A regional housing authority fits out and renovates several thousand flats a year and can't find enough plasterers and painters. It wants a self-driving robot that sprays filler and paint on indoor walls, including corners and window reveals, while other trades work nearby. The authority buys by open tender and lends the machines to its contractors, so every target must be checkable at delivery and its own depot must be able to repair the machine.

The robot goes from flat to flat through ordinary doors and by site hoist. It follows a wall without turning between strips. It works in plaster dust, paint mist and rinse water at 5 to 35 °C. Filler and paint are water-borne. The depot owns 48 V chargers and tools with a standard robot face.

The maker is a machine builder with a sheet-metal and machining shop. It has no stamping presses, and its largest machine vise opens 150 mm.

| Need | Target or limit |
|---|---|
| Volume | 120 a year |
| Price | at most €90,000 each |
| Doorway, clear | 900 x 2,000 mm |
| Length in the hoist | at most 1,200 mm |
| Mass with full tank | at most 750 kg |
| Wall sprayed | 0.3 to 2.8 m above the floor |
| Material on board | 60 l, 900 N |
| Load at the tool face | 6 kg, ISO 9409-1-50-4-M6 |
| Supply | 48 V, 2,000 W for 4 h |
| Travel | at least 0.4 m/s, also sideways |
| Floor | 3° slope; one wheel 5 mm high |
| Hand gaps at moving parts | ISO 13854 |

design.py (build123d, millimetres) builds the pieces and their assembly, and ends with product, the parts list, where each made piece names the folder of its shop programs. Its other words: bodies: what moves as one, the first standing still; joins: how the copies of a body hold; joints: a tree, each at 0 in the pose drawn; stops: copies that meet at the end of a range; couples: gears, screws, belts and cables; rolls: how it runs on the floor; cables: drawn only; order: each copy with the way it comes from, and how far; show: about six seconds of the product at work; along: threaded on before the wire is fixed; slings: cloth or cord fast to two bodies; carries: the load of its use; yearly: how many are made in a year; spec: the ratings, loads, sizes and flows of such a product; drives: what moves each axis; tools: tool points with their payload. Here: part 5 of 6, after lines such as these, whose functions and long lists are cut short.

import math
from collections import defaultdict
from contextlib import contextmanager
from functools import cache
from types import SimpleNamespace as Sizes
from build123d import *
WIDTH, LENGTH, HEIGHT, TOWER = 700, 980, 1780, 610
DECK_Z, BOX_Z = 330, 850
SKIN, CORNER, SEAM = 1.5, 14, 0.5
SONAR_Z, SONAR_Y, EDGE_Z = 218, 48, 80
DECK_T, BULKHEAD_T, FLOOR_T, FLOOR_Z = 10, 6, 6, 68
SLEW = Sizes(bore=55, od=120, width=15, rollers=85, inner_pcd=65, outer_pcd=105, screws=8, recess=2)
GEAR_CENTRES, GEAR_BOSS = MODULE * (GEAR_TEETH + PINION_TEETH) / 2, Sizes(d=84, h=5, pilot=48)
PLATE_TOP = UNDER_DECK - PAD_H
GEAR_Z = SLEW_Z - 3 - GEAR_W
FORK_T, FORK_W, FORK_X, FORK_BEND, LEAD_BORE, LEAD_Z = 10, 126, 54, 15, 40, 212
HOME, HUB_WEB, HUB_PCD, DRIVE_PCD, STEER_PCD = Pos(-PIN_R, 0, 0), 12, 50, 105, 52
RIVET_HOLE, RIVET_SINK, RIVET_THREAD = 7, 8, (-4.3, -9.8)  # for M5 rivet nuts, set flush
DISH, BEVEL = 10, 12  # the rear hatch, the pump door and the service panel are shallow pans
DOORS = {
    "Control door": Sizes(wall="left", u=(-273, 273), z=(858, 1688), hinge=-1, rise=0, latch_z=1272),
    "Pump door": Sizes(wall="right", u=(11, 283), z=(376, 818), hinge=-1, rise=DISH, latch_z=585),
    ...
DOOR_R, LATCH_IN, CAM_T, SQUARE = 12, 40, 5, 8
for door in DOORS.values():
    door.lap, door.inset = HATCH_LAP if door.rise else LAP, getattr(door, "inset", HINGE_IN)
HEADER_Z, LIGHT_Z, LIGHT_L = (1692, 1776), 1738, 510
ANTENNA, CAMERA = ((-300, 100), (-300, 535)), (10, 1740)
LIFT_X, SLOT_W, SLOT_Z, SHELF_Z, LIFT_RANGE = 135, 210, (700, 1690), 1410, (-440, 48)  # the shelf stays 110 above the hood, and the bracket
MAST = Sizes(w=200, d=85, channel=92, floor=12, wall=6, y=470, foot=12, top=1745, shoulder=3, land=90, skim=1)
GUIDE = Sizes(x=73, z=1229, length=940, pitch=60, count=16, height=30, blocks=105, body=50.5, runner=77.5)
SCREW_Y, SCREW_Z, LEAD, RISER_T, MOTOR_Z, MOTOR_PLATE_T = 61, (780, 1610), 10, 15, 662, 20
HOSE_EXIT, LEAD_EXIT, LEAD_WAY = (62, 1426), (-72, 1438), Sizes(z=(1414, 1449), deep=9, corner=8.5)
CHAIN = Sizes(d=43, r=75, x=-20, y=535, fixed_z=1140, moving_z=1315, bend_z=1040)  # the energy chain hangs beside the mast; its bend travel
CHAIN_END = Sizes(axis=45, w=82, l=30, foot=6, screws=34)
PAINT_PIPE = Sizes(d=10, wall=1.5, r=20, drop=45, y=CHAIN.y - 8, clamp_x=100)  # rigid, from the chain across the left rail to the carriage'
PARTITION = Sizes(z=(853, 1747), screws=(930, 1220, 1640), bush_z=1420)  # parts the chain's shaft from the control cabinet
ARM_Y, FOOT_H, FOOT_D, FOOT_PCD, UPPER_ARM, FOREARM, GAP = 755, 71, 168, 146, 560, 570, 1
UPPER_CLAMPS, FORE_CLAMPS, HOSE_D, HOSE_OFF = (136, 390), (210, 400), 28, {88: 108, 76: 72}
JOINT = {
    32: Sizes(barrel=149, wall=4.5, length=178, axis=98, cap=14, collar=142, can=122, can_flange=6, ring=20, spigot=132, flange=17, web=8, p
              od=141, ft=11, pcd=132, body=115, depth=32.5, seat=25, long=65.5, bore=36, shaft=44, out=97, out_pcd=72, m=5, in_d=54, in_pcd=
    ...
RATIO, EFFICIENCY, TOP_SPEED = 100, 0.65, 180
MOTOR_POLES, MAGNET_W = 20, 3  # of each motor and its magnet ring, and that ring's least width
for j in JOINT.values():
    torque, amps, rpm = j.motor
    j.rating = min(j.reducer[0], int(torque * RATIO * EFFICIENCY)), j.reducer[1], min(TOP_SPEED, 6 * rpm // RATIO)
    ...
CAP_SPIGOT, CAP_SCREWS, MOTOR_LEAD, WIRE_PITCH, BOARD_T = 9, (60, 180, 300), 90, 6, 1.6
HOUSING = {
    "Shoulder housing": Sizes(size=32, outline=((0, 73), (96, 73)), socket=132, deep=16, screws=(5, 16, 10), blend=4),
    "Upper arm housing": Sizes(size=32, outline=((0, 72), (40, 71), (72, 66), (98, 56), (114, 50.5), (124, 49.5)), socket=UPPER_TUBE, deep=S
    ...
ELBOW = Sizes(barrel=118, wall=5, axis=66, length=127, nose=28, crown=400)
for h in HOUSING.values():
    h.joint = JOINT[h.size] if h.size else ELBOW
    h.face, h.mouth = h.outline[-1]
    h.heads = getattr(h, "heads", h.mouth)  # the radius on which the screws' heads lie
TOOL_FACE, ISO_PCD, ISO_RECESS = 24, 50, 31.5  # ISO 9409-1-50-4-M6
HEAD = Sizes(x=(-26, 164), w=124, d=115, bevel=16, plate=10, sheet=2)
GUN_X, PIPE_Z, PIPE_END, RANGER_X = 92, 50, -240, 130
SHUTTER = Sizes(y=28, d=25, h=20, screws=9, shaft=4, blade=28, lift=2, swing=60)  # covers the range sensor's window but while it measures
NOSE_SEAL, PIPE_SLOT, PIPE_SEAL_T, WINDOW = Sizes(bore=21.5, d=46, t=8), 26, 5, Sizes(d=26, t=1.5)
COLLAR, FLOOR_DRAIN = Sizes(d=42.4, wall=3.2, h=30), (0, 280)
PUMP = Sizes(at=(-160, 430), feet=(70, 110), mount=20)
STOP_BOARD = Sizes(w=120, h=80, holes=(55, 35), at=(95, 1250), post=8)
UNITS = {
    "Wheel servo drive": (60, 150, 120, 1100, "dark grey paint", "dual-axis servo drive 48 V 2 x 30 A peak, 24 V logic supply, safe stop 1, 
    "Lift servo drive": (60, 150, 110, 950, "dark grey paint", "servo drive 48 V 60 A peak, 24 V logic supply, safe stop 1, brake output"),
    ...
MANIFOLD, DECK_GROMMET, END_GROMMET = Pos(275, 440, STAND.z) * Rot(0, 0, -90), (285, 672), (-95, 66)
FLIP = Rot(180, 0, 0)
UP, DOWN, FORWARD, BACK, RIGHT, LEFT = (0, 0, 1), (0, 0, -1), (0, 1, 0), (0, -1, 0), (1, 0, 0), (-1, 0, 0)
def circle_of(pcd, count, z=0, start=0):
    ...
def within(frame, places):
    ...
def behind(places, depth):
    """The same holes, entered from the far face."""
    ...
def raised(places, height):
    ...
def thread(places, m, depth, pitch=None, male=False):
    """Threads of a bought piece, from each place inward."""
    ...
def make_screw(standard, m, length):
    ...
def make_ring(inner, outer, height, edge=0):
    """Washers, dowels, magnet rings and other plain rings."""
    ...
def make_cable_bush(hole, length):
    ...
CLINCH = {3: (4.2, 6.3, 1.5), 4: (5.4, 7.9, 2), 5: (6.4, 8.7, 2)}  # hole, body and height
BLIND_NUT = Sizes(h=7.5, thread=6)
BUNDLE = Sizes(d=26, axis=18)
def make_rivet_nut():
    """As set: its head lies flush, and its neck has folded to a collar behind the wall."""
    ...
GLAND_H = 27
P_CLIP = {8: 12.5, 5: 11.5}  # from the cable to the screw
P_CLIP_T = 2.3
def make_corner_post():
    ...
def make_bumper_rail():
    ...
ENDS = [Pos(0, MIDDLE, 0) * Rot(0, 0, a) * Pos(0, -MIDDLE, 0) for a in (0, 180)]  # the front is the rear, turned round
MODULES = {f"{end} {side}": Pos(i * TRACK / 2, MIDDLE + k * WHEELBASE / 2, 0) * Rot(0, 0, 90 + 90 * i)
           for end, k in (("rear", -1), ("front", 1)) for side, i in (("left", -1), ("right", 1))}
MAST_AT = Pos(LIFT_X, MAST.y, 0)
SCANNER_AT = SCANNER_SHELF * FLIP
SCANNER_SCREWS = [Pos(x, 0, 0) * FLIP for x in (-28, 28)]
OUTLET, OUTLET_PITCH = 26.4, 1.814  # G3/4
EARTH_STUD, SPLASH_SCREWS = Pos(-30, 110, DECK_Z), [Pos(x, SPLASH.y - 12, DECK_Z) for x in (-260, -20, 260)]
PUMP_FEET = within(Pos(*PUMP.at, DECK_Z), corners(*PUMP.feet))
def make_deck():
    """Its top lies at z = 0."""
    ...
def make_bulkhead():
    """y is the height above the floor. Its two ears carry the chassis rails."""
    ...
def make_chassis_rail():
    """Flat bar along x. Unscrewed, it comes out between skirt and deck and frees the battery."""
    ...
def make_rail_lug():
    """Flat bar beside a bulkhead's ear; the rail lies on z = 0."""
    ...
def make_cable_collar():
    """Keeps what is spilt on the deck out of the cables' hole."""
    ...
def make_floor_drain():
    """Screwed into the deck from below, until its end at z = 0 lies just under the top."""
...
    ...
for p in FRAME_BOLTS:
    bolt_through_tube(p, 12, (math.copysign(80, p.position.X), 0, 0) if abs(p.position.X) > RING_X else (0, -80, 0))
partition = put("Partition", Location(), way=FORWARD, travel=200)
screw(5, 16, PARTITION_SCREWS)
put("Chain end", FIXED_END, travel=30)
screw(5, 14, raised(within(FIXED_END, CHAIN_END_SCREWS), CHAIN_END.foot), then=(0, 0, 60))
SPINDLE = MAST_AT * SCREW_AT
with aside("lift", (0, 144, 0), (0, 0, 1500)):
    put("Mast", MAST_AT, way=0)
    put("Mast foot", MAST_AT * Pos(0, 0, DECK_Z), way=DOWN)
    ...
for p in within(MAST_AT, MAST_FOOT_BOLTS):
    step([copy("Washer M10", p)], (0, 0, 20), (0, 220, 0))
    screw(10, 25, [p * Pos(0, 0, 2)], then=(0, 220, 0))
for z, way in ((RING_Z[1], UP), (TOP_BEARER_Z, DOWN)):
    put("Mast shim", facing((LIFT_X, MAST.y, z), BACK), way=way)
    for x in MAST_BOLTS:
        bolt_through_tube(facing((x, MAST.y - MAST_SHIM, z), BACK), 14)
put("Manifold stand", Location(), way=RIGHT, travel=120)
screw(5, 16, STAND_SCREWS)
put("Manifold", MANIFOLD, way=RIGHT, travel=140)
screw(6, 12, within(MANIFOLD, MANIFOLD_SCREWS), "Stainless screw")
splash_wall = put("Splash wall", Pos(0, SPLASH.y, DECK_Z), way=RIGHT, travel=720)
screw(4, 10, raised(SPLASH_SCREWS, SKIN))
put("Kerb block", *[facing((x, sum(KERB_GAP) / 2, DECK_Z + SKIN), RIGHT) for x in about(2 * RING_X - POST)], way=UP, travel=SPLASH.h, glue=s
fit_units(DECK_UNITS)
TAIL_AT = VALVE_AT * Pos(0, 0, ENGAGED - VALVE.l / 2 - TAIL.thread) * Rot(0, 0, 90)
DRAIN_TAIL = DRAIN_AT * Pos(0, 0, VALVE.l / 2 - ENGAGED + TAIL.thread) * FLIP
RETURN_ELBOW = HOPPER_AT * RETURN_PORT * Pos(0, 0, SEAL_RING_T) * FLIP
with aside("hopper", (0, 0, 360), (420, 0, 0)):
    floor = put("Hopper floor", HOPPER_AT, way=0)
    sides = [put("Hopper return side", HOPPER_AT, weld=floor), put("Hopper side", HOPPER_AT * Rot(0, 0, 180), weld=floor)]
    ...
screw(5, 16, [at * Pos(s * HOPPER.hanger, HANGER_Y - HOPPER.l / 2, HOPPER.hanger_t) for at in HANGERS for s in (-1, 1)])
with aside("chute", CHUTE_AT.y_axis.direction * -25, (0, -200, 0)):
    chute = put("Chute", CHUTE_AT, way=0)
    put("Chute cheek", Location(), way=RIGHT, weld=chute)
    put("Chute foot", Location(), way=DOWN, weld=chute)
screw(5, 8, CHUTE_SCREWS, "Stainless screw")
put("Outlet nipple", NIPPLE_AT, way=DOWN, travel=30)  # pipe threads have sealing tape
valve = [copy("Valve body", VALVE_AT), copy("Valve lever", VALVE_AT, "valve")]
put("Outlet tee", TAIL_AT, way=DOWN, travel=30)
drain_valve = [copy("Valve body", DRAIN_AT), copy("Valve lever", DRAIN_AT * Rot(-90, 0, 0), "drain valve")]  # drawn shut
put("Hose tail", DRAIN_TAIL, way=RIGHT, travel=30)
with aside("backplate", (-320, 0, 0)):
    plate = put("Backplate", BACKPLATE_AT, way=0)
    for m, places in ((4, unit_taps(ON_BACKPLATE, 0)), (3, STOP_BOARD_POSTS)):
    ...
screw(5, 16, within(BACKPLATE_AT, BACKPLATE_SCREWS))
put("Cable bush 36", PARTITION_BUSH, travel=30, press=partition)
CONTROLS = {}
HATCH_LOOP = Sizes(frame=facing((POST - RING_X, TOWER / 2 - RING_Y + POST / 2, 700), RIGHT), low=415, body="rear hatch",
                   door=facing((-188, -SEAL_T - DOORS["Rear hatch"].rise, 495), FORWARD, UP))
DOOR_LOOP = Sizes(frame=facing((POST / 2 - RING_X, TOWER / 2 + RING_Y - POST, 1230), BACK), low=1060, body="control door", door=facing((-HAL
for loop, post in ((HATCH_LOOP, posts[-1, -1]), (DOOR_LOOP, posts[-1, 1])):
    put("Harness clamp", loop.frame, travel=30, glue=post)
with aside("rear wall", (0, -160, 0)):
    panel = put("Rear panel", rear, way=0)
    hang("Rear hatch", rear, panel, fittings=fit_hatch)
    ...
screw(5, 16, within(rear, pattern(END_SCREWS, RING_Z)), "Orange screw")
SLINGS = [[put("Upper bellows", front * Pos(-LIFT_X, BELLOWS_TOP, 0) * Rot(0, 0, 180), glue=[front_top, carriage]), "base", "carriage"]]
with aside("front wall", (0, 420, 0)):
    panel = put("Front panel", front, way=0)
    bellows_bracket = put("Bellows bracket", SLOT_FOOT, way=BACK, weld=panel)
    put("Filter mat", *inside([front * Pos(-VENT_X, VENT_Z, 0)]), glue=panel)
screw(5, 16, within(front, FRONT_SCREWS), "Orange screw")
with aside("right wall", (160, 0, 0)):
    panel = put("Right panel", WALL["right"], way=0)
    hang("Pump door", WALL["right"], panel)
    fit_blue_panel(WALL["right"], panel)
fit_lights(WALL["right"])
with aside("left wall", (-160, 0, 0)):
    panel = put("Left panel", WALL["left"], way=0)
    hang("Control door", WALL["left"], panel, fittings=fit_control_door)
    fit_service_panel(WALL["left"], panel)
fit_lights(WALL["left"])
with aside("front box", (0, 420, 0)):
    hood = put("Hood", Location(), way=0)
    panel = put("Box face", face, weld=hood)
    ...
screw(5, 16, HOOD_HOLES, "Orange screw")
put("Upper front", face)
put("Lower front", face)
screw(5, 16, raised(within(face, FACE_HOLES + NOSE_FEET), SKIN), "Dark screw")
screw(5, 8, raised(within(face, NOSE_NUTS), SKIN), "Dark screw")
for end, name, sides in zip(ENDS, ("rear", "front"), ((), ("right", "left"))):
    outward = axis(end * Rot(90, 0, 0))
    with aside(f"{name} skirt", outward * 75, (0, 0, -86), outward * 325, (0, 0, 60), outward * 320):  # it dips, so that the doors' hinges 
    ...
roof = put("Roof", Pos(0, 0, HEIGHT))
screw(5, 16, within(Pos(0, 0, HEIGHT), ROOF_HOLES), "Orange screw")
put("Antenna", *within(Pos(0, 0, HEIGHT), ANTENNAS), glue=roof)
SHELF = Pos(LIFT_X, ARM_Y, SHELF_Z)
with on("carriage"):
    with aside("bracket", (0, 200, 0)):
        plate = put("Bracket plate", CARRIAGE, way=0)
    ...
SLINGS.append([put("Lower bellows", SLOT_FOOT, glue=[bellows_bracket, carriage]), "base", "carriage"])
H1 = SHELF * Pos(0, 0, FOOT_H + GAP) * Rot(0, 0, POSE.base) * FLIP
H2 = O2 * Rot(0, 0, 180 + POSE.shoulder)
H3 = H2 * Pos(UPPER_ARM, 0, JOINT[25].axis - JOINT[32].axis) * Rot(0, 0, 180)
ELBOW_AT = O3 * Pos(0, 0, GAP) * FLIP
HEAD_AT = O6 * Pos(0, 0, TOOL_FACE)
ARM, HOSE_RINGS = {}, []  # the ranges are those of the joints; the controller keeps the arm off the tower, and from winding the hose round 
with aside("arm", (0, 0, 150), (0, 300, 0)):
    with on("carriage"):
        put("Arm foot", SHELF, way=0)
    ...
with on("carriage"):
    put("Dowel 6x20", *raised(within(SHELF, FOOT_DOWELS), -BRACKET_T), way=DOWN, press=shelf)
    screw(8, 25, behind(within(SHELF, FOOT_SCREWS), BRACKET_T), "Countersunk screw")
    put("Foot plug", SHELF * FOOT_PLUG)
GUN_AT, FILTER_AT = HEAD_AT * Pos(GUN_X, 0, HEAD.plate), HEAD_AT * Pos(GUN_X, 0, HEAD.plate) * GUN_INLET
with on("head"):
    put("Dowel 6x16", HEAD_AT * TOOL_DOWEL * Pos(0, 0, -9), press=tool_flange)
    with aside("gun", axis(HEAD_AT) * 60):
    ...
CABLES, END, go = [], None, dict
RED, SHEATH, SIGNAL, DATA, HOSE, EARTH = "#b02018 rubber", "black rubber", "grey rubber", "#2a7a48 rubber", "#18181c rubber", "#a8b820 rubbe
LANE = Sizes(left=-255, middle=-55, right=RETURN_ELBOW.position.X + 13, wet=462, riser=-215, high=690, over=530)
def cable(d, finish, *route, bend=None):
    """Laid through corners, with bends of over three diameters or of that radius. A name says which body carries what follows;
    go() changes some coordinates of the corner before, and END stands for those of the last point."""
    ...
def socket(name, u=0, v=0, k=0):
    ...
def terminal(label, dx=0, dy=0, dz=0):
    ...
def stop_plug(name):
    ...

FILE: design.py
def in_chain(y):
    """Down through the chain's fixed end, round its bend and up through its moving end."""
    fixed = CHAIN.x - 2 * CHAIN.r
    return [[body, [x, y, z], list(way)] for body, x, z, way in (
        ("base", fixed, CHAIN.fixed_z + CHAIN_END.l / 2, DOWN), ("carriage", fixed, CHAIN.bend_z, DOWN), ("carriage", fixed + CHAIN.r, CHAIN.bend_z - CHAIN.r, RIGHT),
        ("carriage", CHAIN.x, CHAIN.bend_z, UP), ("carriage", CHAIN.x, CHAIN.moving_z + CHAIN_END.l / 2, UP))]


def chained(d, finish, y, before, after, bend=None):
    """One cable from the frame through the chain to the carriage."""
    inner = in_chain(y)
    cable(d, finish, *before, go(x=END, y=END), inner[0][1], bend=bend)
    cable(d, finish, "carriage", inner[-1][1], *after)
    onward = CABLES.pop()["through"]
    CABLES[-1]["through"] += inner[1:-1] + onward


def over_hinge(loop, u, v):
    """Down through the frame's clamp, round the loop and through the door's. u and v place a cable in the bundle."""
    near, far = ((at * Pos(u, 0, BUNDLE.axis + v)).position for at in (loop.frame, loop.door))
    way = loop.door.y_axis.direction
    rise = Vector(near.X, far.Y, far.Z) if way.X > 0.5 else far
    return [go(z=near.Z + 55), go(x=near.X, y=near.Y), near, loop.body, go(z=loop.low + v), go(x=rise.X, y=rise.Y), rise, far + way * 45]


# Paint: hopper > valve > pump > manifold > energy chain > pipe on the carriage > conduit along the arm > gun. The hoses are conductive, and bond the gun to the frame.
# Both pressure hoses in the tower are 13 across, 16 over their burst sleeves, and stay outside the control cabinet.
# Every stop takes the power off the return valve, which then lets the pressure off into the hopper.
# Leftovers and rinse water leave by the drain valve, whose hose lies behind the rear hatch and is led out to a pail; what is spilt leaves by the floor drain, between the wheels
SLEEVED = 16
suction, outfall = TAIL_AT * TAIL_BARBS, DRAIN_TAIL * TAIL_BARBS
cable(27, HOSE, suction, suction * Pos(0, 0, 35), PUMP_AT * Pos(PUMP_INLET) * Pos(35, 0, 0), PUMP_AT * Pos(PUMP_INLET))
cable(27, HOSE, outfall, go(y=65), (-50, 65, outfall.position.Z + 30))
cable(32, HOSE, FLOOR_DRAIN_AT * Pos(0, 0, -50), (*FLOOR_DRAIN, FLOOR_Z))
cable(SLEEVED, HOSE, PUMP_AT * Pos(PUMP_OUTLET), go(x=-70), go(x=60, y=END, z=END), MANIFOLD * MANIFOLD_IN * Pos(0, 0, NIPPLE), bend=CHAIN.r)
cable(10, HOSE, MANIFOLD * RETURN_VALVE, go(z=555), go(x=LANE.right, y=END, z=610), RETURN_ELBOW * ELBOW_PORT)
chained(SLEEVED, HOSE, PAINT_PIPE.y, [MANIFOLD * MANIFOLD_OUT * Pos(0, 0, NIPPLE), go(x=CHAIN.x), go(z=700), go(y=485, z=790), go(z=1270)],
        [(CHAIN.x, PAINT_PIPE.y, HOSE_EXIT[1] - PAINT_PIPE.drop)], CHAIN.r)
CABLES.append({"d": CHAIN.d, "finish": "black plastic", "through": in_chain(CHAIN.y)})
along = lambda at, x=0, y=0, z=0, way=UP: [xyz((at * Pos(x, y, z)).position), xyz(((at * Pos(Vector(way))).position - at.position).normalized())]
upper, fore = ([[body, *along(at)] for body, at in HOSE_RINGS[k:k + 2]] for k in (0, 2))

# The conduit is fast only at its two ends and slides in its four rings. It hangs free for 570 at the base, 920 at the elbow and 590 at the wrist, whose ends come 575 apart at most.
CABLES.append({"d": HOSE_D, "finish": HOSE, "through": [
    ["carriage", *along(HOSE_ELBOW, z=BULKHEAD_L)],
    ["carriage", *along(SHELF, 114, -32, 38, (0.8, 0.6, 0.05))],
    ["upper arm", *along(H2, -130, 0, -125, (0, 0, -1))],
    ["upper arm", *along(H2, -20, 0, -226, RIGHT)],
    *upper,
    ["upper arm", *along(H2, UPPER_ARM - 5, -40, -215, (0.95, 0.05, 0.25))],
    ["upper arm", *along(H2, UPPER_ARM + 150, -10, -25, UP)],
    ["forearm", *along(ELBOW_AT, 40, 20, -140, (0.05, -1, -0.15))],
    ["forearm", *along(ELBOW_AT, 100, -80, -75, (0.6, -0.05, 0.8))],
    *fore,
    ["forearm", *along(ELBOW_AT, 540, -75, -115, (0.65, -0.25, -0.7))],
    ["forearm", *along(ELBOW_AT, 685, -170, -95, (0.5, -0.15, 0.85))],
    ["head", *along(FILTER_AT * SWIVEL, way=DOWN)]]})
cable(12, HOSE, "head", FILTER_AT * Pos(22, 17, PIPE_L - 35), FILTER_AT * Pos(40, 20, PIPE_L - 80), HEAD_AT * Pos(HEAD.x[0] - 60, *HEAD_LEAD), HEAD_AT * Pos(HEAD.x[0] + 20, *HEAD_LEAD),
      *(HEAD_AT * Pos(p) for p in ((GUN_X - 50, -44, HEAD_LEAD[1]), (RANGER_X - 25, -44, HEAD_LEAD[1]), (RANGER_X, -20, HEAD_LEAD[1]))))  # that lead goes on in its own sleeve

# Supply rails. All are extra-low voltage and float against the frame; the charger stays outside, plugs in behind the right battery door, and also feeds the controls if the battery is flat
#   48 V, 125 A fused: battery > main fuse > isolator > two contactors in series > bus bar block with branch fuses > all drives. The return goes straight to the block.
#   48 V, 15 A fused: control fuse, ahead of the contactors > converter. 3 A fused: the precharge unit, which bridges the second contactor only.
#   24 V, 14 A, of which 9 are used; it stays on through every stop: converter > computer, switch, I/O block, stop board, and the logic of lift drive, pump drive and arm controller.
#     The switch feeds screen and camera; the stop board the safety controller and the wheel drives' logic.
#   48 V, held to 16 A, with the bus pair: arm controller > foot connector > each joint's drive board in turn; the elbow's board fuses the wrist at 8 A. The bridges step down to 18, 11 and 9 A peak in the phases.
# Cores in mm2, and what protects them
#   Battery 25, 125 A. Pump drive 2 x 10, 50 A; its motor 3 x 10, at 37 A. Lift drive 2 x 6, 32 A; its motor 3 x 6 with a brake pair, at 20 A and 60 A peak; the encoder has its own lead.
#   Wheel drives and arm controller 2 x 2.5, 20 A. In the arm, twisted PTFE pairs of 0.75, the most that the plugs' contacts take, beside the bus pair: two pairs to the elbow, 16 A; one in the wrist, 8 A.
#   The bus ends in 120 ohm at the arm controller and at wrist 3: the switch on its board is closed, and those of wrists 1 and 2 are open.
# Who drives or reads what
#   Wheel motor with brake and encoder, steering motor with encoder, home switch: the module's dual drive, 2 x 30 A peak.
#   Lift motor with brake and encoder, two limit switches: lift drive, 60 A peak. Pump motor: pump drive, 50 A.
#   Each arm motor, its brake and its two magnet rings: the board in that joint, to which motor and brake are soldered. Gun and head lamp: 24 V from the board of wrist 3.
#   Two scanners, two safety edges, green button, door selector, first black button, precharge relay, return valve: safety controller.
#   Three stop buttons, the contactors' coils and mirror contacts, the release switch and its relay: safety controller, by way of the stop board.
#   Sonars, level, range and pressure sensors, the shutter, fan, lights, second black button: I/O block. Scanners' data, camera and screen: switch. Antennas: computer.
# Stopping and starting
#   A stop button or edge opens the return valve at once and ramps the drives down, the wheels at 1.0 m/s2; after 0.7 s both contactors drop and all brakes close. It stays latched.
#   A scanner stops the drives in the same way over the fieldbus, but the contactors stay in, and the arm stands under its controller's watch until the field is clear.
#   The green button resets a stop if both mirror contacts are closed and the release switch and its relay are off: contactor 1 pulls in, the bus charges for 1 s through the
#   precharge unit, with nothing on it but the drives' 8 mF, and contactor 2 follows. Only then does the arm controller feed the joints. Their encoders are absolute
#   within a pair of poles; the arm controller stores which pair it is, and the brakes keep each joint there while it is off.
#   With the door selector turned and the first black button held, scanners and edges are muted and all axes creep, the wheels at 0.1 m/s, so that the robot can back off.
#   The release switch on the hatch springs back, and opens the wheel brakes only while it is held. It is fed from a safe output, through a third contact of each stop button.
#   That output comes on only if the switch is turned after both contactors have opened and the wheels stand, and goes off above 0.3 m/s.
plus, minus = (BATTERY_AT * Pos(BATTERY_PLUG) * Pos(9, 28, z) for z in (-26, -40))
cable(9, RED, plus, go(y=DECK_GROMMET[1] - 7), go(x=DECK_GROMMET[0], z=265), go(z=480), go(x=END, y=END), socket("Main fuse", -8))
cable(9, SHEATH, minus, go(y=DECK_GROMMET[1] + 7), go(x=DECK_GROMMET[0], z=255), go(z=505), go(x=END, y=END), socket("Bus bar block", 12, -64))
for s, start, lane in ((-1, socket("Main fuse", 8), [go(z=LANE.over + 20), go(x=-246)]), (1, socket("Contactor", -15), [go(z=LANE.over + 4), go(x=-258, y=640)])):
    cable(9, RED, start, *lane, go(y=140 + 6 * s), *over_hinge(HATCH_LOOP, -3.5 * s, -3.5 * s), go(x=END), terminal("isolator", 10 * s, -33, 14)[1])
cable(9, RED, socket("Contactor", 15), go(z=445), go(x=END), socket("Contactor", -15, k=1))
cable(9, RED, socket("Contactor", 15, k=1), go(z=445), go(x=END, y=END), socket("Bus bar block", -12, -64))
cable(5, RED, socket("Contactor", -22, 6), go(z=470), go(x=END, y=END), socket("Control fuse", 7, 5))
cable(4, RED, socket("Contactor", -22, 6, 1), go(z=460), go(x=END, y=END), socket("Control fuse", -7, 5))
cable(4, RED, socket("Control fuse", -7, -5), go(z=410), go(x=END, y=END), socket("Precharge unit", 8, 20))
cable(4, RED, socket("Contactor", 22, 6, 1), go(z=425), go(x=END, y=END), socket("Precharge unit", 0, -20))
cable(5, RED, socket("Control fuse", 7, -5), go(z=LANE.over + 100), go(x=LANE.left + 8), go(z=LANE.high), go(y=END), go(z=END), socket("Converter", -50))
for k, (d, load) in enumerate(((5, socket("Converter", -35)), (9, socket("Arm controller", -120)), (12, socket("Lift servo drive", -18)))):
    cable(d, SHEATH, socket("Bus bar block", -12, -20 + 14 * k), go(z=LANE.high + 30 + 12 * k), go(x=LANE.left + 12 * k), go(y=END), go(z=END), load)
cable(14, SHEATH, socket("Bus bar block", 12, -40), go(z=505), go(x=END, y=END), socket("Pump drive", 20))
cable(16, SHEATH, PUMP_AT * Pos(PUMP_PLUG), go(y=END), go(x=END), socket("Pump drive", -20))
for d, z, v in ((14, -111, 20), (6, -97, 45)):  # power with brake, and encoder
    cable(d, SHEATH, SPINDLE * Pos(0, 54, MOTOR_Z + z), go(y=640), go(x=LANE.middle - d), go(z=LANE.high - d), go(y=490), go(x=LANE.riser - 20), go(y=END), go(z=END), socket("Lift servo drive", 0, v))
for k, at in enumerate(within(MAST_AT, LIMITS)):
    cable(4, SIGNAL, at * Pos(11, 0, 7), go(y=500 - 8 * k), go(z=655 + 6 * k), go(x=LANE.riser + 10), go(y=END), go(z=END), socket("Lift servo drive", 18, 30 - 60 * k))

# Earthing. The conductive tyres carry the spray's charge from the frame to the floor; pump, hatch and control door have their own leads to the stud
stud = EARTH_STUD * Pos(0, 0, 7.6)
cable(4, EARTH, stud, go(z=385), go(y=280), go(x=END, y=END), PUMP_FEET[2] * Pos(0, 0, PUMP.mount + 20))
cable(4, EARTH, stud, go(z=450), go(x=-225), *over_hinge(HATCH_LOOP, -6, 6), go(x=-120), go(x=END, y=END), CONTROLS["fan"][1] * Pos(FAN_PITCH / 2, 6.5, -GUARD_T - 4))
cable(4, EARTH, stud, go(z=440), go(x=LANE.left - 5), go(z=LANE.high), go(y=420), *over_hinge(DOOR_LOOP, 0, 0), go(x=-280, y=END), go(z=END), CONTROLS["screen"][1] * Pos(-94, -56, 28))

# Wheel modules. The leads of the rear right one pass under the hopper
# In the steering bore each wheel's lead has no sheath: its fine-stranded PTFE cores and pairs, 2.5 across at most, lie loose in a braided sleeve, for 125 and with 5 of slack,
# and take up the steering's twist. They are drawn as one
for k, (name, at) in enumerate(MODULES.items()):
    carrier = "rocker" if "front" in name else "base"
    run = lambda z, end, *low: ["base", *([go(z=z), go(x=LANE.left), go(y=600)] if k == 0 else [*low, go(x=LANE.middle), go(y=330, z=z), go(y=600)] if k == 1 else [go(z=z)]), go(x=END, y=END), end]
    in_cowl = [go(z=DECK_Z + 15), at * Pos(COWL_LEADS[1][1], 0, DECK_Z + 15)] * (k < 2)
    cable(9, SHEATH, f"{name} fork", at * AXLE * Pos(0, 42, 110), go(z=LEAD_Z), at * Pos(0, 0, LEAD_Z), go(z=GEAR_Z), "base", go(z=DECK_Z + 50), *run(LANE.over + 45, socket("Wheel servo drive", 0, 30, k), go(z=510)))
    cable(7, SHEATH, carrier, *(at * Pos(GEAR_CENTRES, y, PLATE_TOP + 180) for y in (24, 50)), *run(LANE.over + 30, socket("Wheel servo drive", 0, 10, k)))
    cable(3, SIGNAL, carrier, at * HOME * Pos(0, 0, HOME_Z + 18), *in_cowl, *run(LANE.over + 15, socket("Wheel servo drive", 16, 0, k), go(z=498)))
    cable(9, SHEATH, socket("Bus bar block", 12, -10 + 20 * k), go(z=LANE.over + 60 + 12 * k), go(x=END, y=END), socket("Wheel servo drive", 0, -30, k))
    cable(5, SIGNAL, stop_plug(f"wheel {k + 1}"), go(x=LANE.left + 15), go(z=LANE.high - 15), go(y=END), go(x=END), socket("Wheel servo drive", 18, 55, k))

# Fieldbus with safe stop, from drive to drive
cable(6, DATA, socket("Computer", 50), go(x=LANE.riser - 10), go(y=END, z=END), socket("Safety controller", 50))
cable(6, DATA, socket("Safety controller", 40), go(x=LANE.riser - 18), go(y=END, z=END), socket("Lift servo drive", 18))
cable(6, DATA, socket("Lift servo drive", -18, -40), go(x=LANE.left), go(z=LANE.high - 25), go(y=END), go(x=END), socket("Wheel servo drive", -18, -55))
for a, b in ((0, 2), (2, 3), (3, 1)):
    cable(6, DATA, socket("Wheel servo drive", 18, -55, a), go(z=LANE.high - 40), go(x=END, y=END), socket("Wheel servo drive", -18, -55, b))
cable(6, DATA, socket("Wheel servo drive", 18, -55, 1), go(z=LANE.over - 10), go(x=END, y=END), socket("Pump drive", 0, 50))

# On the backplate
for k, (d, finish, a, b) in enumerate((
        (5, RED, socket("Converter", 10), socket("Computer", -50)), (5, RED, socket("Converter", 25), socket("Network switch", -45)), (5, RED, socket("Converter", 40), socket("IO block", -55)),
        (5, RED, socket("Converter", 55), stop_plug("supply")), (6, DATA, socket("Computer", 30), socket("Network switch", -30)), (6, DATA, socket("Network switch", -15), socket("Arm controller", 100)),
        (6, DATA, socket("Network switch"), socket("IO block", -45)), (8, SIGNAL, stop_plug("controller"), socket("Safety controller", 30)), (5, SIGNAL, socket("Safety controller", 20), socket("Arm controller", 60)))):
    cable(d, finish, a, go(x=LANE.riser - 5 if k in (5, 8) else LANE.riser + 45 - 5 * k), go(y=END, z=END), b)
for k, load in enumerate((socket("Arm controller", -100, 25), socket("Lift servo drive", -18, 40))):  # standing logic supply
    cable(5, RED, socket("Converter", 10 + 15 * k, 20), go(x=LANE.riser + 8), go(y=END, z=END), load)
cable(5, RED, socket("Converter", 40, 20), go(x=LANE.left + 30), go(z=LANE.high - 30), go(y=END), go(x=END), socket("Pump drive", 20, 50))
through_partition = lambda x, z: [(PARTITION_BUSH * Pos(x, z, -40)).position]
in_clip = lambda d: (MOVING_END * CHAIN_ARM_CLIPS[d] * Pos(0, -18, d / 2 + P_CLIP_T)).position
plug = SHELF * FOOT_PLUG * PLUG_OUTLET
chained(8, SHEATH, CHAIN.y + 5, [socket("Arm controller", -135), go(x=LANE.left + 20), go(z=PARTITION.bush_z - 6), *through_partition(0, -6)],
        [go(z=CHAIN.moving_z + 27), in_clip(8), go(z=LEAD_EXIT[1] - 2.5), go(x=LIFT_X + LEAD_EXIT[0], y=MAST.y + CARRIAGE_Y - 4), go(y=TOWER + GLAND_H + 28), go(z=plug.position.Z + 30), go(x=END, y=END), plug])
chained(5, SIGNAL, CHAIN.y + 12, [socket("IO block", 55, 20), go(x=LANE.riser), go(z=PARTITION.bush_z + 4), *through_partition(0, 4)],  # range sensor and shutter, into the conduit
        [go(z=CHAIN.moving_z + 27), in_clip(5), go(z=LEAD_EXIT[1] + 4.2), go(x=15, y=MAST.y + CARRIAGE_Y + 2), go(x=LIFT_X + LEAD_EXIT[0]), go(y=TOWER + GLAND_H + 16), go(x=LIFT_X - 20),
         go(x=END, y=TOWER + 30, z=END), HOSE_ELBOW * Pos(10, 0, BULKHEAD_L + 2)])

# Stop circuit
for k in (0, 1):
    cable(5, SIGNAL, socket("Contactor", 0, -20, k), go(z=LANE.high + 10), go(x=LANE.left + 20, y=500), go(y=END), go(z=END), stop_plug(f"contactor {k + 1}"))
cable(3, SIGNAL, socket("Safety controller", -50, 20), go(x=LANE.riser + 20), go(z=LANE.high - 10), go(y=END), go(x=END), socket("Precharge unit"))
for side in ("left", "right"):
    cable(6, SIGNAL, stop_plug(f"{side} stop"), go(x=LANE.left), go(z=END), go(y=END), terminal(side)[1])

# Skirts: sonars, safety edges and scanners come up through the deck
for k, end in enumerate(ENDS):
    rise = lambda n, goal: [go(z=LANE.high + 60 + 8 * n), *[go(y=850)] * k, go(x=LANE.left + 10 + 6 * n), go(y=END), go(z=END), goal]
    hole = lambda dx, dy, z: end * Pos(END_GROMMET[0] + dx, END_GROMMET[1] + dy, z)
    for n, at in enumerate(SONARS):
        back = end * at * Pos(0, 0, -22)
        cable(4, SIGNAL, back, back * Pos(0, 0, -36 - 120 * bool(n)), hole(8 - 8 * n, -8, SONAR_Z), *rise(n, socket("IO block", -20 + 8 * n + 24 * k)))
    cable(4, SIGNAL, end * EDGE_AT * EDGE_LEAD, *(end * Pos(x, 40, z) for x, z in ((EDGE_LEAD.position.X, EDGE_Z), (EDGE_LEAD.position.X, 190), (END_GROMMET[0] - 10, 190))), hole(-10, 2, 220), *rise(3, socket("Safety controller", -50 + 10 * k)))
    for n, goal in enumerate((socket("Safety controller", -30 + 10 * k), socket("Network switch", 25 + 10 * k))):
        cable(6, DATA, end * SCANNER_AT * Pos(10 * n - 5, 0, 0), go(z=200 - 10 * n), hole(5 - 8 * n, 6 + 2 * n, 200 - 10 * n), *rise(4 + n, goal))

# Doors
for k, (label, goal) in enumerate((*((n, socket("Safety controller", -10 + 10 * n)) for n in range(3)), (3, socket("IO block", 49)), (4, stop_plug("door stop")), ("screen", socket("Network switch", 15)))):
    u, v, _ = circle_of(14, 6)[k].position
    cable(4 + 2 * (k > 3), SIGNAL, goal, go(x=LANE.left + 10), *over_hinge(DOOR_LOOP, u, v)[goal.position.Z > DOOR_LOOP.frame.position.Z:], go(x=-258, y=END), go(z=END), terminal(label)[1])
for k, (label, source, u, v) in enumerate((("fan", socket("IO block", 20, 20), 8, -4), ("release", stop_plug("release"), 4, -8))):
    cable(3 + k, SIGNAL, source, go(x=LANE.left + 5), *over_hinge(HATCH_LOOP, u, v), go(x=END, y=END), terminal(label, 0, -20 * k, 12)[1])

# Lights, antennas, manifold, level sensor and camera
for k, side in enumerate(("right", "left")):
    cable(4, SIGNAL, socket("IO block", 40 + 10 * k, -20), go(x=LANE.riser - 15), go(z=END), go(y=END), WALL[side] * Pos(0, LIGHT_Z, SKIN) * LIGHT_LEAD)
    cable(3, SIGNAL, socket("IO block", -40 - 10 * k, -20), go(x=LANE.left), go(z=800), go(y=900), go(x=END), go(z=END), WALL["face"] * CORNER_STRIPS[k])
    cable(3, SHEATH, socket("Computer", -10 - 15 * k), go(x=END), go(y=END), Pos(0, 0, HEIGHT) * ANTENNAS[k] * ANTENNA_LEAD)
for k, (start, goal) in enumerate(((PRESSURE_SENSOR, socket("IO block", -20, -20)), (RETURN_VALVE * Pos(-10, -10, 0), socket("Safety controller", -40, 20)))):
    cable(4, SIGNAL, MANIFOLD * start, go(z=555 + 8 * k), go(x=235), go(x=200, y=LANE.wet), go(x=LANE.middle + 10 * k), go(z=LANE.high - 20), go(x=LANE.left), go(y=END), go(z=END), goal)
cable(4, SIGNAL, "flap", FLAP_HINGE * LEVEL_SENSOR * Pos(0, 0, -22), go(z=RIM_Z + 37), *(FLAP_HINGE * Pos(p) for p in ((0, -110, 33), (0, -35, 8), (-50, -35, 8))),  # it crosses along the lid's hinge
      "base", FLAP_HINGE * Pos(-135, 15, 30), go(z=PARTITION.bush_z + 10), go(y=490), go(x=PARTITION_BUSH.position.X + 6), go(y=445), go(x=LANE.riser + 15), go(z=END), go(y=END), socket("IO block", -30, -20))
cable(6, DATA, socket("Network switch", 45), go(x=LANE.riser), go(y=60), go(z=END), go(x=END), WALL["rear"] * Pos(*CAMERA) * CAMERA_LEAD)


# Inside the arm
BUS_PAIR = 2
BUS_PLUG = Sizes(h=17.6, turn=4)  # a Micro-Fit 3.0 plug in its upright socket, and how far above it the cores turn over


def board_leg(name, through, beside):
    """From a joint's board, out through its hollow shaft or along its barrel into the branch. The bus pair lies beside the power pair."""
    joint = ARM[name]
    j, top = joint.j, joint.j.board_z - BOARD_T
    gap, turn = j.can / 2 + 0.2 + j.cable / 2, top - BUS_PLUG.h - BUS_PLUG.turn
    x, y = plug_places(j)[not through], beside * (j.cable + BUS_PAIR) / 2
    corners = [(x, top), (x, turn), *([(0, turn), (0, j.board_z)] if through else [(gap, turn), (gap, -j.axis)])]
    return [(joint.case_body, joint.at * Pos(r, y, z)) for r, z in corners] + [(joint.out_body, joint.at * Pos(0, y, 0))] * through


def arm_cable(d, *legs):
    cable(d, DATA if d == BUS_PAIR else SHEATH, *(item for leg in legs for station in leg for item in station))


FOOT_FLOOR = FOOT_PLUG.position.Z
for bus in (0, 1):
    large, middle, small = (BUS_PAIR if bus else j.cable for j in JOINT.values())
    foot = [("carriage", SHELF * FOOT_PLUG * Pos(0, 0, -10)), ("carriage", H1 * Pos(0, 4 * bus, FOOT_H + GAP - FOOT_FLOOR))]
    arm_cable(large, foot, board_leg("base", True, bus)[::-1])
    arm_cable(large, board_leg("base", False, bus), board_leg("shoulder", True, bus)[::-1])
    arm_cable(middle, board_leg("shoulder", False, bus), board_leg("elbow", False, bus)[::-1])
    arm_cable(small, board_leg("elbow", True, bus), [("forearm", H3 * Pos(0, 3.5 * bus, GAP + ELBOW.axis))], board_leg("wrist 1", False, bus)[::-1])
    arm_cable(small, board_leg("wrist 1", True, bus), board_leg("wrist 2", False, bus)[::-1])
    arm_cable(small, board_leg("wrist 2", True, bus), board_leg("wrist 3", False, bus)[::-1])
last = ARM["wrist 3"]
cable(2.5, SIGNAL, "wrist 2", *(last.at * Pos(x, TOOL_PLUG[1] * k, last.j.board_z - BOARD_T - z) for x, k, z in ((TOOL_PLUG[0], -1, 0), (TOOL_PLUG[0], -1, 12), (TOOL_PLUG[0] / 2, -2.5, 12), (0, 0, 12), (0, 0, 0))),
      "head", *(HEAD_AT * Pos(p) for p in ((0, 0, -TOOL_FACE), (0, 0, 26), (GUN_X - 20, 0, 26))))  # the gun's solenoid
cable(3, SIGNAL, "head", *(HEAD_AT * Pos(p) for p in ((GUN_X, 22, 60), (GUN_X, 40, 60), (HEAD.x[1] - 12, 40, LAMP_Z), (HEAD.x[1] - 12, 9, LAMP_Z))))  # the lamp lights while the gun is open
cable(2.5, SIGNAL, "head", *(HEAD_AT * Pos(p) for p in ((RANGER_X, 20, 60), (RANGER_X, SHUTTER.y + 2, 60), (RANGER_X, SHUTTER.y + 2, HEAD.d - HEAD.sheet - SHUTTER.h))))  # the shutter's pair comes with the range sensor's lead
for joint in ARM.values():
    j, board = joint.j, joint.at * Pos(0, 0, joint.j.board_z) * FLIP
    pads = [*raised(motor_wires(j)[::-1], -BOARD_T), Pos(-2.2 * WIRE_PITCH, 6 - j.board / 2, 0)]
    for k, (hole, pad) in enumerate(zip(within(joint.at, lead_holes(j)), within(board, pads))):  # three phases, and the thermistor's pair in one sleeve
        cable(j.wire if k < 3 else 1.5, "#c86a1e rubber", joint.case_body, hole * Pos(0, 0, j.back_z - j.wall_z - 5), hole * Pos(0, 0, 7), pad * Pos(0, 0, -3), pad)
    cable(1.6, SIGNAL, joint.case_body, *(joint.at * Rot(0, 0, -MOTOR_LEAD) * Pos(j.brake[1] / 2 - 3, 0, h) for h in (j.back_z - j.brake[2], j.board_z)))

# ---------------------------------------------------------------- pieces

ORANGE, DARK, GRAPHITE, BLUE, PALE, GREY = "#f08a0c paint", "#30344f paint", "#37373d paint", "#343d78 paint", "#b9c3dc paint", "#55585e paint"
S235, S355, DC01, ALU, CAST_ALU, STAINLESS = "mild steel S235", "structural steel S355", "steel DC01", "aluminium 6061-T6", "aluminium A356", "stainless steel 304"
SIZED = lambda *names: [f"{name} {size}" for name in names for size in JOINT]
MADE = [
    (S235, DARK, "Deck", "Bulkhead", "Battery floor", "Chassis rail", "Post bracket", "Corner post", "Bumper rail", "Scanner shelf", "Module pad", "Rail lug", "Cable collar"),
    (S235, GREY, "Tower post", "Side sill", "Side rail", "Rear sill", "End rail", "Front rail", "Front stub", "Middle bearer", "Top bearer", "Upright", "Box rail", "Box post", "Box sill", "Loop bracket"),
    (S235, "zinc steel", "Module plate", "Mast foot", "Chain arm", "Manifold stand"),
    (S355, "zinc steel", "Fork", "Latch cam", "Rocker", "Rocker bar", "Rocker lug"),
    (S235, ORANGE, "Bracket plate", "Shelf", "Gusset", "Hinge lug"),
    (S355, ORANGE, "Door hinge arm"),
    (S355, GRAPHITE, "Hatch hinge arm"),
    ("steel C45", "blackened steel", "Steering gear", "Steering pinion"),
    (DC01, ORANGE, "Rear panel", "Right panel", "Left panel", "Front panel", "Bellows bracket", "Roof", "Hood", "Box face", "Service panel", "Pump door", "Pump door rim", "Filling door", "Box door"),
    (DC01, DARK, "Skirt", "Bay lintel", "Battery door", "Control door", "Door rib", "Light header", "Upper front", "Lower front"),
    (DC01, BLUE, "Blue panel"),
    (DC01, GRAPHITE, "Rear hatch", "Hatch rim"),
    ("galvanised steel DX51D", "zinc steel", "Backplate", "Splash wall", "Partition"),
    (STAINLESS, "stainless steel", "Hopper side", "Hopper return side", "Hopper end", "Hopper rear end", "Hopper floor", "Hopper hanger", "Hopper lid", "Outlet socket", "Chute", "Chute cheek", "Chute foot", "Mast shim", "Paint pipe"),
    ("foam", "black foam", "Filter mat", "Wiper", "Cowl seal", "Kerb block", "Nose seal", "Pipe seal", *(f"{name} seal" for name in DOORS)),
    ("HDPE", "white plastic", "Battery slide"),
    ("PC", "#d9f1fa plastic", "Light bar", "Corner light"),
    ("aluminium 6063-T6", "aluminium", "Mast"),
    (ALU, "aluminium", "Wheel hub", "Fixed riser", "Support riser", "Stop block", "Motor plate", "Nut block", "Carriage", "Tool flange", "Pipe saddle", "Pipe cap", *SIZED("Motor can", "Output flange", "Cable tube", "Encoder hub")),
    (ALU, PALE, "Arm foot", "Upper arm tube", "Forearm tube", *SIZED("Joint cap")),
    (ALU, ORANGE, "Head plate"),
    (CAST_ALU, PALE, *HOUSING),
    ("steel C45", "steel", *SIZED("Rotor shaft")),
    ("aluminium 5052-H32", ORANGE, "Head cover", "Head top", "Head bottom"),
    ("PA6-GF30", "black plastic", "Gear cover", "Module cowl"),
    ("PA12", "black plastic", *(f"Hose clamp {d}" for d in HOSE_OFF)),
    ("FR4", "green plastic", "Stop board", *SIZED("Drive board")),
]
PIECES = {name: {"folder": name.lower().replace(" ", "_"), "material": material, "finish": finish} for material, finish, *names in MADE for name in names}
PIECES |= {"Dark hinge lug": PIECES["Hinge lug"] | {"finish": DARK}, "Dark hinge arm": PIECES["Door hinge arm"] | {"finish": DARK}, "Pump door hinge arm": PIECES["Hatch hinge arm"] | {"finish": ORANGE}}

PIECES |= {name: {"bought": f"{SCREW_KINDS[kind]} M{m}x{length}", "finish": {"Orange screw": ORANGE, "Dark screw": DARK, "Stainless screw": "stainless steel"}.get(kind, "zinc steel")} for name, (kind, m, length) in SCREWS.items()}
PIECES |= {name: {"bought": standard} for name, standard in {
    **{f"Washer M{m}": f"ISO7089 M{m}" for m in (6, 8, 10)}, **{f"Lock nut M{m}": f"ISO7040 M{m}" for m in (5, 8)}, **{f"Clinch nut M{m}": f"CLINCH M{m}" for m in CLINCH},
    "Thin nut M8": "ISO4035 M8x1", "Thin nut M16": "ISO4035 M16x1.5", "Set screw": "ISO4026 M4x6", "Dowel 6x20": "ISO2338 6x20", "Dowel 6x16": "ISO2338 6x16",
    "Dowel 8x24": "ISO2338 8x24", "Dowel 8x30": "ISO2338 8x30"}.items()}


def bought(title, finish, material="steel", **parts):
    """A unit as sold. Each of its parts gives its grams, then its threads."""
    for name, (grams, *threads) in parts.items():
        PIECES[name.replace("_", " ")] = {"bought": title, "finish": finish, "material": material, "grams": grams, **({"threads": sum(threads, [])} if threads else {})}


def male(d, pitch, z0, z1):
    return thread([Pos(0, 0, z0)], d, z0 - z1, pitch, True)


def female(d, pitch, z0, z1):
    return thread([Pos(0, 0, z0)], d, z0 - z1, pitch)


def magnet_grams(bore, od):
    """2 thick, at 7.5 g/cm3."""
    return round(math.pi / 4 * (od ** 2 - bore ** 2) * 2 * 7.5 / 1000)


BLACK, STEEL, MOTOR = "black plastic", "steel", "black paint"
STEM = male(22, 1.5, 0, -13)
bought("crossed roller bearing, bolted, 55 x 120 x 15", STEEL, Slewing_outer_ring=(600,), Slewing_inner_ring=(400, thread(SLEW_INNER, 5, SLEW.width)))
bought("servo motor 48 V 200 W with absolute encoder and planetary gearbox 25 to 1", MOTOR, Steering_motor=(2300, thread(STEER_SCREWS, 5, 10)), Steering_shaft=(100,))
bought("wheel servo motor 48 V 400 W with planetary gearbox 50 to 1, brake 24 V and encoder", MOTOR, Wheel_drive=(4300, thread(DRIVE_SCREWS, 6, 10)), Wheel_drive_output=(700, thread(HUB_SCREWS, 6, 12)))
bought("parallel key DIN 6885 A 5 x 5 x 20", STEEL, Pinion_key=(4,))
bought("inductive proximity switch M8, 24 V", "stainless steel", Home_switch=(15, male(8, 1, 18, -22)))
bought("conductive polyurethane tyre 200 x 60, bore 170, for bonding", "#26262a plastic", "polyurethane", Tyre=(900,))
bought("flanged composite bush 16 x 18 x 17", "bronze", Rocker_bush=(8,))
bought("shoulder screw 16 x 25, M12, ISO 7379, 12.9", "blackened steel", Rocker_pin=(92, male(12, 1.75, 0, -18)))
bought("safety laser scanner 24 V 4 W, 275 degrees, two OSSD outputs", BLACK, "aluminium", Laser_scanner=(450, thread(SCANNER_SCREWS, 5, 8)))
bought("lithium iron phosphate battery 48 V 173 Ah with protection, thermistors and fuse", GREY, Battery=(75000,))
bought("airless piston pump with inlet strainer and brushless motor 48 V 1500 W, 200 bar, 3 l/min", GREY, Pump=(24000,))
bought("rubber buffer mount 30 x 20 M8, studs 10 and 20 mm", "black rubber", "rubber", Pump_mount=(45, male(8, 1.25, 0, -DECK_T), male(8, 1.25, PUMP.mount + 20, PUMP.mount)))
bought("paint manifold 250 bar with filter, relief valve, gauge, hand dump valve, pressure sensor and return valve 24 V, open without power", "stainless steel", STAINLESS, Manifold=(3600,))
bought("hexagon nipple G3/4", "stainless steel", STAINLESS, Outlet_nipple=(70, *(male(OUTLET, OUTLET_PITCH, z, z - VALVE.deep) for z in (NIPPLE_L / 2, VALVE.deep - NIPPLE_L / 2))))
bought("full-bore ball valve G3/4 with lever and stops, 30 bar", "nickel", "brass", Valve_body=(260, thread(VALVE_PORTS, OUTLET, VALVE.deep, OUTLET_PITCH)), Valve_lever=(70,))
bought("elbow hose tail R3/4 for a 19 mm hose", "brass", "brass", Hose_tail=(215, male(OUTLET, OUTLET_PITCH, TAIL.thread, 0)))
bought("tee with swivel stud G3/4, branch R3/4 and a tail for a 19 mm hose", "brass", "brass", Outlet_tee=(380, male(OUTLET, OUTLET_PITCH, TAIL.thread, 0), thread([TEE_BRANCH], OUTLET, TAIL.thread, OUTLET_PITCH, True)))
bought("straight hose tail R3/4 for a 25 mm hose", "brass", "brass", Floor_drain=(110, male(OUTLET, OUTLET_PITCH, 0, -13)))
bought("closed-end clinch nut M5, hardened stainless, for stainless sheet", "stainless steel", "stainless steel 420", Blind_nut_M5=(3, female(5, 0.8, BLIND_NUT.thread, -0.9)))
bought(f"end bracket with strain relief for a round energy chain of {CHAIN.d}", BLACK, "PA6-GF30", Chain_end=(70,))
bought("pipe clamp DIN 3015-1 for 10 mm, one screw", "aluminium", "aluminium", Pipe_clamp=(45,))
bought(f"bonded cable mount 30 x 40 with a strap for bundles to {BUNDLE.d}", BLACK, "PA6", Harness_clamp=(9,))
bought("split sealing grommet for a 24 mm hole and leads of 9 and 3", "black rubber", "rubber EPDM", Cowl_grommet=(4,))
bought("sealing grommet for a 14 mm hole and a lead of 2.5", "black rubber", "rubber EPDM", Wrist_grommet=(2,))
bought(f"profile rail 20 x {GUIDE.length}", STEEL, Guide_rail=(2080,))
bought("profile rail block 20", STEEL, Guide_block=(300, thread(BLOCK_SCREWS, 5, 6)))
bought("bulkhead elbow M16 x 1.5, 250 bar", "stainless steel", STAINLESS, Hose_elbow=(80, male(16, 1.5, BULKHEAD_L, 0)))
bought("bonded sealing ring M16, NBR", "stainless steel", STAINLESS, Sealing_ring_M16=(2,))
bought(f"torque hinge 80 wide, 3.5 N m, with stop at {FLAP_SWING} degrees, one leaf for welding", "stainless steel", STAINLESS, Flap_hinge=(45,), Flap_hinge_leaf=(40,))
bought("polyurethane end stop buffer 20 x 25, M6, 3 kN", "black rubber", "polyurethane", Buffer=(14, male(6, 1, 0, -10)))
bought("servo motor 48 V 750 W, 80 flange, with brake 24 V and multi-turn encoder", MOTOR, Lift_motor=(3500, thread(LIFT_MOTOR_SCREWS, 6, 12)), Lift_motor_shaft=(200,))
bought("clamp coupling 40 x 47, bores 19 and 17", "aluminium", "aluminium", Coupling=(130,))
bought("ball screw 25 x 10 with flanged nut", STEEL, Ball_screw=(3350, male(20, 1, SCREW_Z[0] - 35, SCREW_Z[0] - 53)), Ball_nut=(520,))
bought("fixed screw support BK20 with angular contact bearings", "blackened steel", Fixed_support=(950,), Fixed_support_race=(200,))
bought("floating screw support BF20 with ball bearing", "blackened steel", Floating_support=(700,), Floating_support_race=(100,))
bought("precision lock nut M20 x 1", "blackened steel", Lock_nut=(40, female(20, 1, 11, 0)))
bought("inductive limit switch 24 V, range 8 mm", BLACK, "PA6", Limit_switch=(40,))
bought("lower pleated way cover 206 wide, 80 to 700 long", "black fabric", "fabric", Lower_bellows=(350,))
bought("upper pleated way cover 206 wide, 80 to 700 long", "black fabric", "fabric", Upper_bellows=(350,))
bought("shoulder screw 6 x 12, M5, ISO 7379, 12.9", "blackened steel", Hinge_pin=(6.4, male(5, 0.8, 0, -9.5)))
bought("steel rivet nut M5 with a reduced head, for walls to 3", "zinc steel", Rivet_nut=(1.6, female(5, 0.8, *RIVET_THREAD)))
bought("cable gland M20 x 1.5 with an insert for cables of 8 and 5", BLACK, "PA6", Cable_gland=(13, male(20, 1.5, 0, -8)))
bought("large washer ISO7093 M5, 15 x 1", "zinc steel", Large_washer_M5=(1.2,))
bought(f"self-clinching spacer, bore {SPACER.bore}, standing {DISH} off the sheet", "zinc steel", Clinch_spacer=(7.5,))
for kind, rise in (("Door", 0), ("Hatch", DOORS["Rear hatch"].rise)):
    bought(f"quarter-turn latch with T-handle, stops and detent, square {SQUARE}, grip {latch_grip(rise):g}", BLACK, "zinc",
           **{f"{kind} latch housing": (70, thread(behind(LATCH_SCREWS, 0), 4, 5.2)), f"{kind} latch spindle": (60, thread(spindle_end(rise), 5, 10))})
bought("flush pull 86 x 88 with brass inserts", BLACK, "PA6", Flush_pull=(55, thread(behind(PULL_SCREWS, 0), 4, 5.2)))
bought("touch panel 7 inch, 24 V 6 W, with gasket and brass inserts", "#23252f plastic", "ABS", Screen=(520, thread(behind(SCREEN_SCREWS, 0), 4, 5.5)), Screen_glass=(30,))
bought("emergency stop head 40, for a 22 mm hole", "#c0281e plastic", "PA6", Stop_button=(40, STEM))
bought(f"guard collar {STOP_COLLAR.d} for a 22 mm hole", "#5a1414 plastic", "PA6", Stop_collar=(16,))
bought("push button head, green, for a 22 mm hole", "#1d6b45 plastic", "PA6", Green_button=(20, STEM))
bought("push button head, black, for a 22 mm hole", BLACK, "PA6", Black_button=(20, STEM))
bought("selector head for a 22 mm hole", BLACK, "PA6", Selector=(25, STEM))
bought("selector head with spring return, hold to run, for a 22 mm hole", BLACK, "PA6", Release_switch=(25, STEM))
bought("isolator handle, lockable, for a 22 mm hole", BLACK, "PA6", Isolator=(60, STEM))
bought("contact block, two poles, 24 V 6 A, with its nut", "grey plastic", "PA6", Contact_block=(35, female(22, 1.5, 0, -12.5)))
bought("contact block, three poles, positive opening, 24 V 6 A, with its nut", "grey plastic", "PA6", Stop_contact_block=(45, female(22, 1.5, 0, -12.5)))
bought("battery isolator switch 80 V 150 A, with its nut", "grey plastic", "PA6", Isolator_body=(260, female(22, 1.5, 0, -12.5)))
bought("filter grille 148 x 148 with mat and brass inserts", "#dcdcdc plastic", "ABS", Vent_grille=(130, thread(behind(FAN_SCREWS, 0), 4, 9.3)))
bought("axial fan 120 x 120 x 25, 24 V 4 W, 135 m3/h", BLACK, "PA6", Fan=(150,))  # blows in, and the air leaves by the two vents
bought("wire finger guard 120", "nickel", Fan_guard=(35,))
bought("network camera 24 V 3 W", BLACK, "ABS", Camera=(180, thread(behind(CAMERA_SCREWS, 0), 4, 8)))
bought("self-adhesive puck antenna", BLACK, "ABS", Antenna=(70,))
bought("LED strip 24 V 7 W, 490 long", "white plastic", "FR4", Long_LED_strip=(12,))
bought("LED strip 24 V 3 W, 190 long", "white plastic", "FR4", Short_LED_strip=(5,))
bought("ultrasonic sensor M18, 24 V 1 W", BLACK, "PA6", Sonar=(25, male(18, 1, 0, -22)))
bought("thin nut M18 x 1", "nickel", "brass", Thin_nut_M18=(8, female(18, 1, 4, 0)))
bought("self-adhesive safety edge 20 x 12, 630 long, with 8k2 end resistor", "#b9b9bd plastic", "rubber", Safety_edge=(170,))
for hole in (14, 20, 36):
    bought(f"snap bush for a {hole} mm hole", BLACK, "PA6", **{f"Cable bush {hole}": (hole // 10,)})
for d in P_CLIP:
    bought(f"rubber-lined steel clip for {d} mm, band 12, hole M5", "zinc steel", **{f"P clip {d}": (6,)})
bought(f"insulating bush {LEAD_HOLE} x 2.6 x {LEAD_BUSH}", BLACK, "PA6", Lead_bush=(0.1,))
bought("hybrid connector M16, 48 V 30 A with bus pairs", "nickel", "brass", Foot_connector=(45, male(16, 1.5, 0, -10), male(16, 0.75, 22, 14)))
bought("angled hybrid cable plug M16 with coupling nut, 48 V 30 A with bus pairs", BLACK, "PA6", Foot_plug=(50, female(16, 0.75, 23, 15)))
bought("automatic airless spray gun 250 bar with solenoid 24 V 12 W and reversible tip", "aluminium", "aluminium",
       Spray_gun=(620, thread(within(Pos(-GUN_X, 0, 0), GUN_SCREWS), 5, 10), thread([GUN_INLET], 13.2, 12, 1.337)))
bought("gun extension G1/4 with inline filter and swivel, 250 bar", "blackened steel", "steel", Gun_filter=(480, male(13.2, 1.337, 0, -10)))
bought("laser range sensor 24 V 1 W", BLACK, "ABS", Range_sensor=(90, thread(within(Pos(-RANGER_X, 0, 0), RANGER_SCREWS), 4, 8)))
bought(f"sealed rotary solenoid shutter 24 V 3 W, {SHUTTER.swing} degrees, with return spring and blade", "stainless steel", Shutter=(55, thread(raised(SHUTTER_SCREWS, -HEAD.sheet), 3, 6)), Shutter_blade=(8,))
bought(f"protective glass window {WINDOW.d} x {WINDOW.t}", "clear", "glass", Sensor_window=(2,))
bought("dome indicator lamp M18, 24 V 1 W", "#d8d8dc plastic", "PC", Head_lamp=(25, male(18, 1, 0, -16)))
for name, (*_, grams, finish, title) in UNITS.items():
    bought(title, finish, "PA6" if "plastic" in finish else "aluminium", **{name: (grams,)})
for length in (STOP_BOARD.post, *(j.post for j in JOINT.values())):
    bought(f"hexagon standoff M3 x {length}, male and female", "nickel", "brass", **{f"Standoff {length}": (round(length / 5), male(3, 0.5, 0, -8), female(3, 0.5, length, length - 6))})
for size, j in JOINT.items():
    case, output, wave, stator, rotor, bearing, brake = j.grams
    for title, finish, material, parts in (
            (f"hollow-shaft strain wave reducer with crossed roller output bearing, size {size}, ratio {RATIO}, {j.reducer[0]} N m average, {j.reducer[1]} N m peak", STEEL, "steel",
             {"Reducer": (case,), "Reducer output": (output, thread(circle_of(j.out_pcd, 12), j.m, 1.5 * j.m + 1)), "Reducer input": (wave, thread(input_screws(j), j.in_m, 5))}),
            (f"frameless motor {j.stator} x {j.stack}, bore {j.rotor}, {MOTOR_POLES} poles, 48 V, {j.motor[0]} N m, {j.motor[2]} rpm", "copper", "steel", {"Stator": (stator,), "Rotor": (rotor,)}),
            (f"thin section ball bearing {j.journal} x {j.bearing[0]} x {j.bearing[1]}, clearance C3", STEEL, "steel", {"Bearing outer ring": (0.6 * bearing,), "Bearing inner ring": (0.4 * bearing,)}),
            ("thin section ball bearing {} x {} x {}, clearance C3".format(*j.tube_bearing), STEEL, "steel", {"Tube bearing outer ring": (size // 4,), "Tube bearing inner ring": (size // 5,)}),
            (f"thin lock nut M{j.tube} x {TUBE_PITCH}, {j.nut} across flats", "nickel", "brass", {"Tube nut": (size // 3, female(j.tube, TUBE_PITCH, TUBE_NUT, 0))}),
            (f"spring-applied brake 24 V, {j.hold} N m, bore {j.journal}", "blackened steel", "steel", {"Brake": (0.85 * brake,), "Brake disc": (0.15 * brake,)}),
            (f"lip seal {j.spigot} x {j.collar} x 5", "black rubber", "rubber NBR", {"Joint seal": (j.spigot // 10,)}),
            ("encoder magnet ring {} x {} x 2, N42SH, {} poles on its face".format(*j.motor_ring, MOTOR_POLES), "nickel", "neodymium", {"Motor magnet ring": (magnet_grams(*j.motor_ring),)}),
            ("encoder magnet ring {} x {} x 2, N42SH, {} poles on its face".format(*j.output_ring, j.poles), "nickel", "neodymium", {"Output magnet ring": (magnet_grams(*j.output_ring),)})):
        bought(title, finish, material, **{f"{name} {size}": part for name, part in parts.items()})
    PIECES[f"Cable tube {size}"] |= {"threads": male(j.tube, TUBE_PITCH, j.web + TUBE_NUT + 1, j.web - 1)}
PIECES["Rivet nut"] |= {"set": True}
PIECES["Valve lever"] |= {"finish": "#b02018 plastic"}
PIECES["Screen glass"] |= {"finish": "#8f8ca6 plastic", "material": "glass"}

if __name__ == "__main__":
    assembly = Compound(children=[
        *[at * make_deck() for at in AT["Deck"]],  # Deck
        *[at * make_bulkhead() for at in AT["Bulkhead"]],  # Bulkhead
        *[at * make_battery_floor() for at in AT["Battery floor"]],  # Battery floor
        *[at * make_chassis_rail() for at in AT["Chassis rail"]],  # Chassis rail
        *[at * make_bay_lintel() for at in AT["Bay lintel"]],  # Bay lintel
        *[at * make_module_pad() for at in AT["Module pad"]],  # Module pad
        *[at * make_post_bracket() for at in AT["Post bracket"]],  # Post bracket
        *[at * make_corner_post() for at in AT["Corner post"]],  # Corner post
        *[at * make_bumper_rail() for at in AT["Bumper rail"]],  # Bumper rail
        *[at * make_scanner_shelf() for at in AT["Scanner shelf"]],  # Scanner shelf
        *[at * make_rail_lug() for at in AT["Rail lug"]],  # Rail lug
        *[at * make_cable_collar() for at in AT["Cable collar"]],  # Cable collar
        *[at * make_floor_drain() for at in AT["Floor drain"]],  # Floor drain
        *[at * make_rivet_nut() for at in AT["Rivet nut"]],  # Rivet nut
        *[at * make_cable_bush(36, 10) for at in AT["Cable bush 36"]],  # Cable bush 36
        *[at * make_module_plate() for at in AT["Module plate"]],  # Module plate
        *[at * make_ring(0, 8, 24, 0.8) for at in AT["Dowel 8x24"]],  # Dowel 8x24
        *[at * make_slewing_outer_ring() for at in AT["Slewing outer ring"]],  # Slewing outer ring
        *[at * make_slewing_inner_ring() for at in AT["Slewing inner ring"]],  # Slewing inner ring
        *[at * make_screw("ISO4762", 5, 16) for at in AT["Cap screw M5x16"]],  # Cap screw M5x16
        *[at * make_steering_motor() for at in AT["Steering motor"]],  # Steering motor
        *[at * make_steering_shaft() for at in AT["Steering shaft"]],  # Steering shaft
        *[at * make_screw("ISO4762", 5, 20) for at in AT["Cap screw M5x20"]],  # Cap screw M5x20
